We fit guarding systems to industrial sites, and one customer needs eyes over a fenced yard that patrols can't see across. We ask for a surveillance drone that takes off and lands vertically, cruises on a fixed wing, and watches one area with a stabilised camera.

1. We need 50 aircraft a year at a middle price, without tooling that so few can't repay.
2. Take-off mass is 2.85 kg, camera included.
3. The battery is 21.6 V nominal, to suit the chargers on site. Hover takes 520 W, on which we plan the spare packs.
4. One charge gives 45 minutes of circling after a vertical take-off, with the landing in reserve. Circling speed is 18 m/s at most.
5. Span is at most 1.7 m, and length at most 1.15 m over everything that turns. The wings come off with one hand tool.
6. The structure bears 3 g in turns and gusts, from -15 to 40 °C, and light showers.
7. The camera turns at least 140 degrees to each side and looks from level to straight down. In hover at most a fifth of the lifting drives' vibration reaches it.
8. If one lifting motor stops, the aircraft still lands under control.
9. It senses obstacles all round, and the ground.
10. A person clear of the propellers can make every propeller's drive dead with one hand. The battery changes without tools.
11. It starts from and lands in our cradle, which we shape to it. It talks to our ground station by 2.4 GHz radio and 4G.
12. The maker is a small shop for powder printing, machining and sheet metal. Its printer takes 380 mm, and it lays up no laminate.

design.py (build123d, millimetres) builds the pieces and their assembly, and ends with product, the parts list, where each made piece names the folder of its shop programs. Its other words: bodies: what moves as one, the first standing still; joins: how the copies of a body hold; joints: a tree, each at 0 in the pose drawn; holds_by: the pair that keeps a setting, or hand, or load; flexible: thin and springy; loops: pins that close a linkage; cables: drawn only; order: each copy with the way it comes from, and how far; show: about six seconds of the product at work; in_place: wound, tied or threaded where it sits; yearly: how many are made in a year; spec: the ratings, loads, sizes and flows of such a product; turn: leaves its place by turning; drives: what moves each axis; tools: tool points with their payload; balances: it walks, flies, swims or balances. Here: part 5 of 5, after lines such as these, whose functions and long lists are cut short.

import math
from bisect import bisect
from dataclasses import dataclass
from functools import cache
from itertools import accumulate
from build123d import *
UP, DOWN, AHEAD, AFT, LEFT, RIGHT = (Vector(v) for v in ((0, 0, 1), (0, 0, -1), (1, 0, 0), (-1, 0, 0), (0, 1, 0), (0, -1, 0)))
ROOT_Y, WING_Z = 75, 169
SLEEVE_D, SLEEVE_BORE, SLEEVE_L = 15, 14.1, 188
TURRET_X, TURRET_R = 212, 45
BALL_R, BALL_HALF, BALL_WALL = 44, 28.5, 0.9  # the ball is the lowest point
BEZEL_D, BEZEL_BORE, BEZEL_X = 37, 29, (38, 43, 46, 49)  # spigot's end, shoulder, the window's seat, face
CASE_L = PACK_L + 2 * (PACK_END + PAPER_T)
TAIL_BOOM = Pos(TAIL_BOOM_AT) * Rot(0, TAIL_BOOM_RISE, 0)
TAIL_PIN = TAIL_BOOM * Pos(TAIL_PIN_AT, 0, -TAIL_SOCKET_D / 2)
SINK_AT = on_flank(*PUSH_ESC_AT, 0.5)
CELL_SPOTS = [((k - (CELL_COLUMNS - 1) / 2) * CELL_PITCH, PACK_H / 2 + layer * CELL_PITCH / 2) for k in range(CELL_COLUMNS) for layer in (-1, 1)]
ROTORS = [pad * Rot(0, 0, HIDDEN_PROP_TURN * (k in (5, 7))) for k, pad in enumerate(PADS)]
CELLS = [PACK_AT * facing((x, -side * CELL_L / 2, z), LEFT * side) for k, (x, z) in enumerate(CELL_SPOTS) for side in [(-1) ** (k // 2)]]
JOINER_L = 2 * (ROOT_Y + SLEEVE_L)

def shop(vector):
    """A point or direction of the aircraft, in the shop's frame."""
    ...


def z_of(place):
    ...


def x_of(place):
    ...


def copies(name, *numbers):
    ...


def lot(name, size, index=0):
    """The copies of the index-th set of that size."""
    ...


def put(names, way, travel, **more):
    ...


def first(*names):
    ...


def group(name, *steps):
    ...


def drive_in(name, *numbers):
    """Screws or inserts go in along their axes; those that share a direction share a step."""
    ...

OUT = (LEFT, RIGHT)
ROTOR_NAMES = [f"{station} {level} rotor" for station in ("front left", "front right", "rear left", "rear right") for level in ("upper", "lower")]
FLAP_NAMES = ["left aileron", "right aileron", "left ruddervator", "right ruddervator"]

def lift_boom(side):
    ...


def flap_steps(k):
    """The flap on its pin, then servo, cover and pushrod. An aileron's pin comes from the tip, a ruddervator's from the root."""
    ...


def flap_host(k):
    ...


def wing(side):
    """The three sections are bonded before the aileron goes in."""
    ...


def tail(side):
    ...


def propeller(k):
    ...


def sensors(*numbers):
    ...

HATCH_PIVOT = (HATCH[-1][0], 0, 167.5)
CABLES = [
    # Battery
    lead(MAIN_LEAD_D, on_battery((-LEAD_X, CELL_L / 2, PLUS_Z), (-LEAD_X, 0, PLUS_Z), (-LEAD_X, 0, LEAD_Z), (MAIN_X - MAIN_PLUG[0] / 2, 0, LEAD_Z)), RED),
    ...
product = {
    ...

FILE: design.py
    # At the drawn 3.27 kg, hover takes 5,100 rpm and 0.09 N m a rotor, and the peak lifts 2.2 times the weight. At 16 m/s the drag is 4.8 to 5.7 N, as the stopped rotors stand;
    # the pusher gives 7 N at its rated torque and 10.9 N at its peak and 16,000 rpm, which is a climb of 2.6 m/s
    "drives": [
        *({"joint": name, "by": [f"Lift motor base-{n}", f"Lift motor bell-{n}"], "rated": 0.11, "peak": 0.21, "speed": 48000} for n, name in enumerate(ROTOR_NAMES, 1)),
        {"joint": "pusher", "by": ["Pusher motor base-1", "Pusher motor bell-1"], "rated": 0.14, "peak": 0.2, "speed": 96000},
        *({"joint": name, "by": [f"Servo case-{n}", f"Servo arm-{n}"], "rated": 0.1, "peak": 0.3, "speed": 500} for n, name in enumerate(FLAP_NAMES, 1)),
        *({"joint": name, "by": [f"Gimbal motor stator-{n}", f"Gimbal motor rotor-{n}"], "rated": 0.02, "peak": 0.03, "speed": 90} for n, name in enumerate(("pan", "tilt"), 1)),
    ],
    "tools": [{"on": "Camera-1", "at": shop((TURRET_X + BEZEL_X[-1], 0, BALL_R)), "payload_kg": 0}],  # the camera is the only payload, and is among the pieces
    "balances": True,  # it flies, and it starts from and lands in a cradle that belongs to the ground station
    "cables": CABLES,
    "order": [
        # The pod
        first("Centre hull-1"), *(step for name in ("Wing insert", "Tray insert", "Belly insert", "Cowl insert") for step in drive_in(name)),
        put("Centre sleeve-1", LEFT, 2 * ROOT_Y + 5),
        *(step for n, way in enumerate(OUT, 1) for step in (group(f"socket {n}", first(f"Wing socket-{n}"), put(f"Socket cushion-{n}", -way, 15)), put(f"@socket {n}", way, 20))),
        {"put": ["Satellite receiver-1"], "path": [shop(UP * 0.5), shop(AFT * 75), shop(UP * 30)]},
        group("controller", first("Heat sink-1"), put("Pusher controller-1", -z_of(SINK_AT), 10)), put("@controller", z_of(SINK_AT), 15), *drive_in("Sink screw"),
        {"put": ["Latch case-1", "Latch bolt-1"], "path": [shop(DOWN * 16), shop(AHEAD * 40)]},
        group("ball lid", first("Ball lid-1"), put(["Bearing inner ring-1", "Bearing outer ring-1"], RIGHT, 10), put("Camera-1", AHEAD, 30), *drive_in("Camera screw"), put("Camera inertial sensor-1", UP, 25)),
        group("ball", first("Ball shell-1"), {"put": ["Trim weight-1"], "path": [shop(AHEAD * 30), shop(RIGHT * 50)]}, put("Bezel seat-1", AHEAD, 10),
              put(["Gimbal motor stator-2", "Gimbal motor rotor-2"], LEFT, 15), *drive_in("Rotor screw", 5, 6, 7, 8), put("@ball lid", RIGHT, 50), *drive_in("Lid screw"),
              put("Focus ring-1", AHEAD, 55), put("Lens-1", AHEAD, 50), put("Bezel-1", AHEAD, 12), put("Window-1", AHEAD, 8)),
        group("plate", first("Turret plate-1"), put("Pan stop-2", UP, 12)),
        group("turret", first("Yoke-1"), put("Pan stop-1", DOWN, 12), put("Yoke cable bush-1", DOWN, 5), put("Yoke cable bush-2", LEFT, 5), put(["Gimbal motor stator-1", "Gimbal motor rotor-1"], UP, 15), *drive_in("Rotor screw", 1, 2, 3, 4),
              put("@plate", UP, 12), put("Plate cable bush-1", UP, 5), *drive_in("Stator screw", 1, 2, 3, 4), put([*lot("Damper", 4), "Gimbal controller-1"], UP, 15), put(lot("Damper nut", 4), DOWN, 6),
              put("@ball", DOWN, 65), *drive_in("Stator screw", 5, 6, 7, 8), put("Tilt axle-1", RIGHT, 12), put("Axle cable bush-1", RIGHT, 12), *drive_in("Axle screw"),
              put("Left cheek-1", LEFT, 50), put("Right cheek-1", RIGHT, 50), *drive_in("Cheek screw")),
        group("floor", first("Battery floor-1"), put([*lot("Battery stop", 2), "Airspeed sensor-1", "Identification beacon-1"], UP, 20)),
        group("head", first("Battery head-1"), put("Battery socket-1", DOWN, 20)),
        group("battery", first("Cell holder-1"), put(lot("Cell", len(CELL_SPOTS)), RIGHT, 80), put("Cell holder-2", RIGHT, 12),
              *(put([f"Cell ring-{k + 1}" for k, cell in enumerate(CELLS) if z_of(cell).dot(way) > 0], way, 10) for way in OUT),
              put(lot("Bus strip", 3), RIGHT, 10), put([*copies("Bus strip", 4, 5), *lot("End strip", 2)], LEFT, 10), put("Battery protection board-1", AHEAD, 10),
              put("Charging socket-1", AHEAD, 15), put("Port paper-1", AHEAD, 15), put("End paper-1", AFT, 10), put("Battery sleeve-1", AHEAD, CASE_L + 10), put("@head", UP, 10)),
        group("hatch", first("Hatch-1"), put("Hatch pad-1", DOWN, 45)),
        group("nose", first("Forward hull-1"), put("Pitot tube-1", AHEAD, 25), *sensors(1, 8, 9), put("@turret", DOWN, 55), *drive_in("Damper screw"), put("@floor", UP, 90),
              put("@battery", UP, 85), {"put": ["Battery strap-1"], "in_place": "threaded"},
              {"put": ["Battery plug-1"], "path": [shop(LEFT * 12), shop(UP * 30)]}, {"put": ["Monitor plug-1"], "path": [shop(AHEAD * 8), shop(UP * 60)]},
              {"put": ["@hatch"], "turn": {"at": shop(HATCH_PIVOT), "axis": shop(LEFT), "angle": 5.5}, "path": [shop(AFT * 6), shop(UP * 50)]}),
        put("@nose", AHEAD, 20),  # battery and hatch really go in last, by these same ways, with the latch held back
        group("avionics", first("Avionics tray-1"), put(["Radio-1", "Video computer-1", "Modem-1", *lot("Aerial", 2)], UP, 15), *drive_in("Upper board screw"), put(["Fan frame-1", "Fan rotor-1"], UP, 10),
              put(["Power board-1", "Gel pad-1"], DOWN, 15), put("Autopilot-1", DOWN, 15), *drive_in("Lower board screw")),
        put("@avionics", DOWN, 130), *drive_in("Tray screw"),
        group("belly", first("Belly cover-1"), *sensors(7)), put("@belly", DOWN, 40), *drive_in("Belly screw"),
        # The tail and the pusher
        *(group(f"tail panel {k - 1}", *flap_host(k), *flap_steps(k)) for k in (2, 3)),
        group("tail", first("Tail cone-1"), *sensors(6, 10, 11), put("Arming button-1", LEFT, 25), put("Tail boom-1", x_of(TAIL_BOOM), 60), *tail(0), *tail(1)),
        put("@tail", -x_of(TAIL_BOOM), 75), put("Tail pin-1", -z_of(TAIL_PIN), 30),
        group("pusher", first("Cowl-1"), put(lot("Firewall spacer", 4), AFT, 10), put("Firewall-1", AFT, 10), put(["Pusher motor base-1", "Pusher motor windings-1", "Pusher motor bell-1"], AFT, 15),
              put(lot("Firewall washer", 4), AHEAD, 20), *drive_in("Pusher motor screw")),
        put("@pusher", (AFT + UP * 0.5).normalized(), 65), *drive_in("Cowl screw"),
        # Wings and booms
        put("Joiner-1", LEFT, JOINER_L / 2 + ROOT_Y + 5),
        *(step for side in (0, 1) for step in (*wing(side), put(f"@wing {side + 1}", OUT[side], SLEEVE_L + 5), *drive_in("Wing bolt", side + 1),
                                               *lift_boom(side), put(f"@boom {side + 1}", DOWN, 30), *drive_in("Pylon bolt", 2 * side + 1, 2 * side + 2))),
        # Propellers, after the motors have been tried
        *(step for k in range(len(ROTORS)) for step in propeller(k)),
        put("Pusher propeller-1", AFT, 20), put("Spinner nut-1", AFT, 12),
    ],
    "show": [
        {"move": {**{name: 1080 for name in ROTOR_NAMES}, "tilt": -90}, "seconds": 1.5, "steady": True},
        {"move": {**{name: 2160 for name in ROTOR_NAMES}, "pusher": 1080, "pan": 100, "tilt": -45, "left ruddervator": 20, "right ruddervator": 20}, "seconds": 1.5, "steady": True},
        {"move": {"pusher": 2520, "pan": -100, "left aileron": 18, "right aileron": -18, "left ruddervator": 20, "right ruddervator": -20}, "seconds": 2, "steady": True},
        {"move": {"pusher": 3240, "left aileron": -18, "right aileron": 18, "left ruddervator": -20, "right ruddervator": 20, "pan": -40, "tilt": -20}, "seconds": 1, "steady": True},
        {"move": {"pusher": 3960, **{name: 2880 for name in ROTOR_NAMES}, **{name: 0 for name in FLAP_NAMES}, "pan": 0, "tilt": 0}, "seconds": 1, "steady": True},
    ],
    "spec": {"grams": 2850, "volts": 21.6, "watts": 520},
}
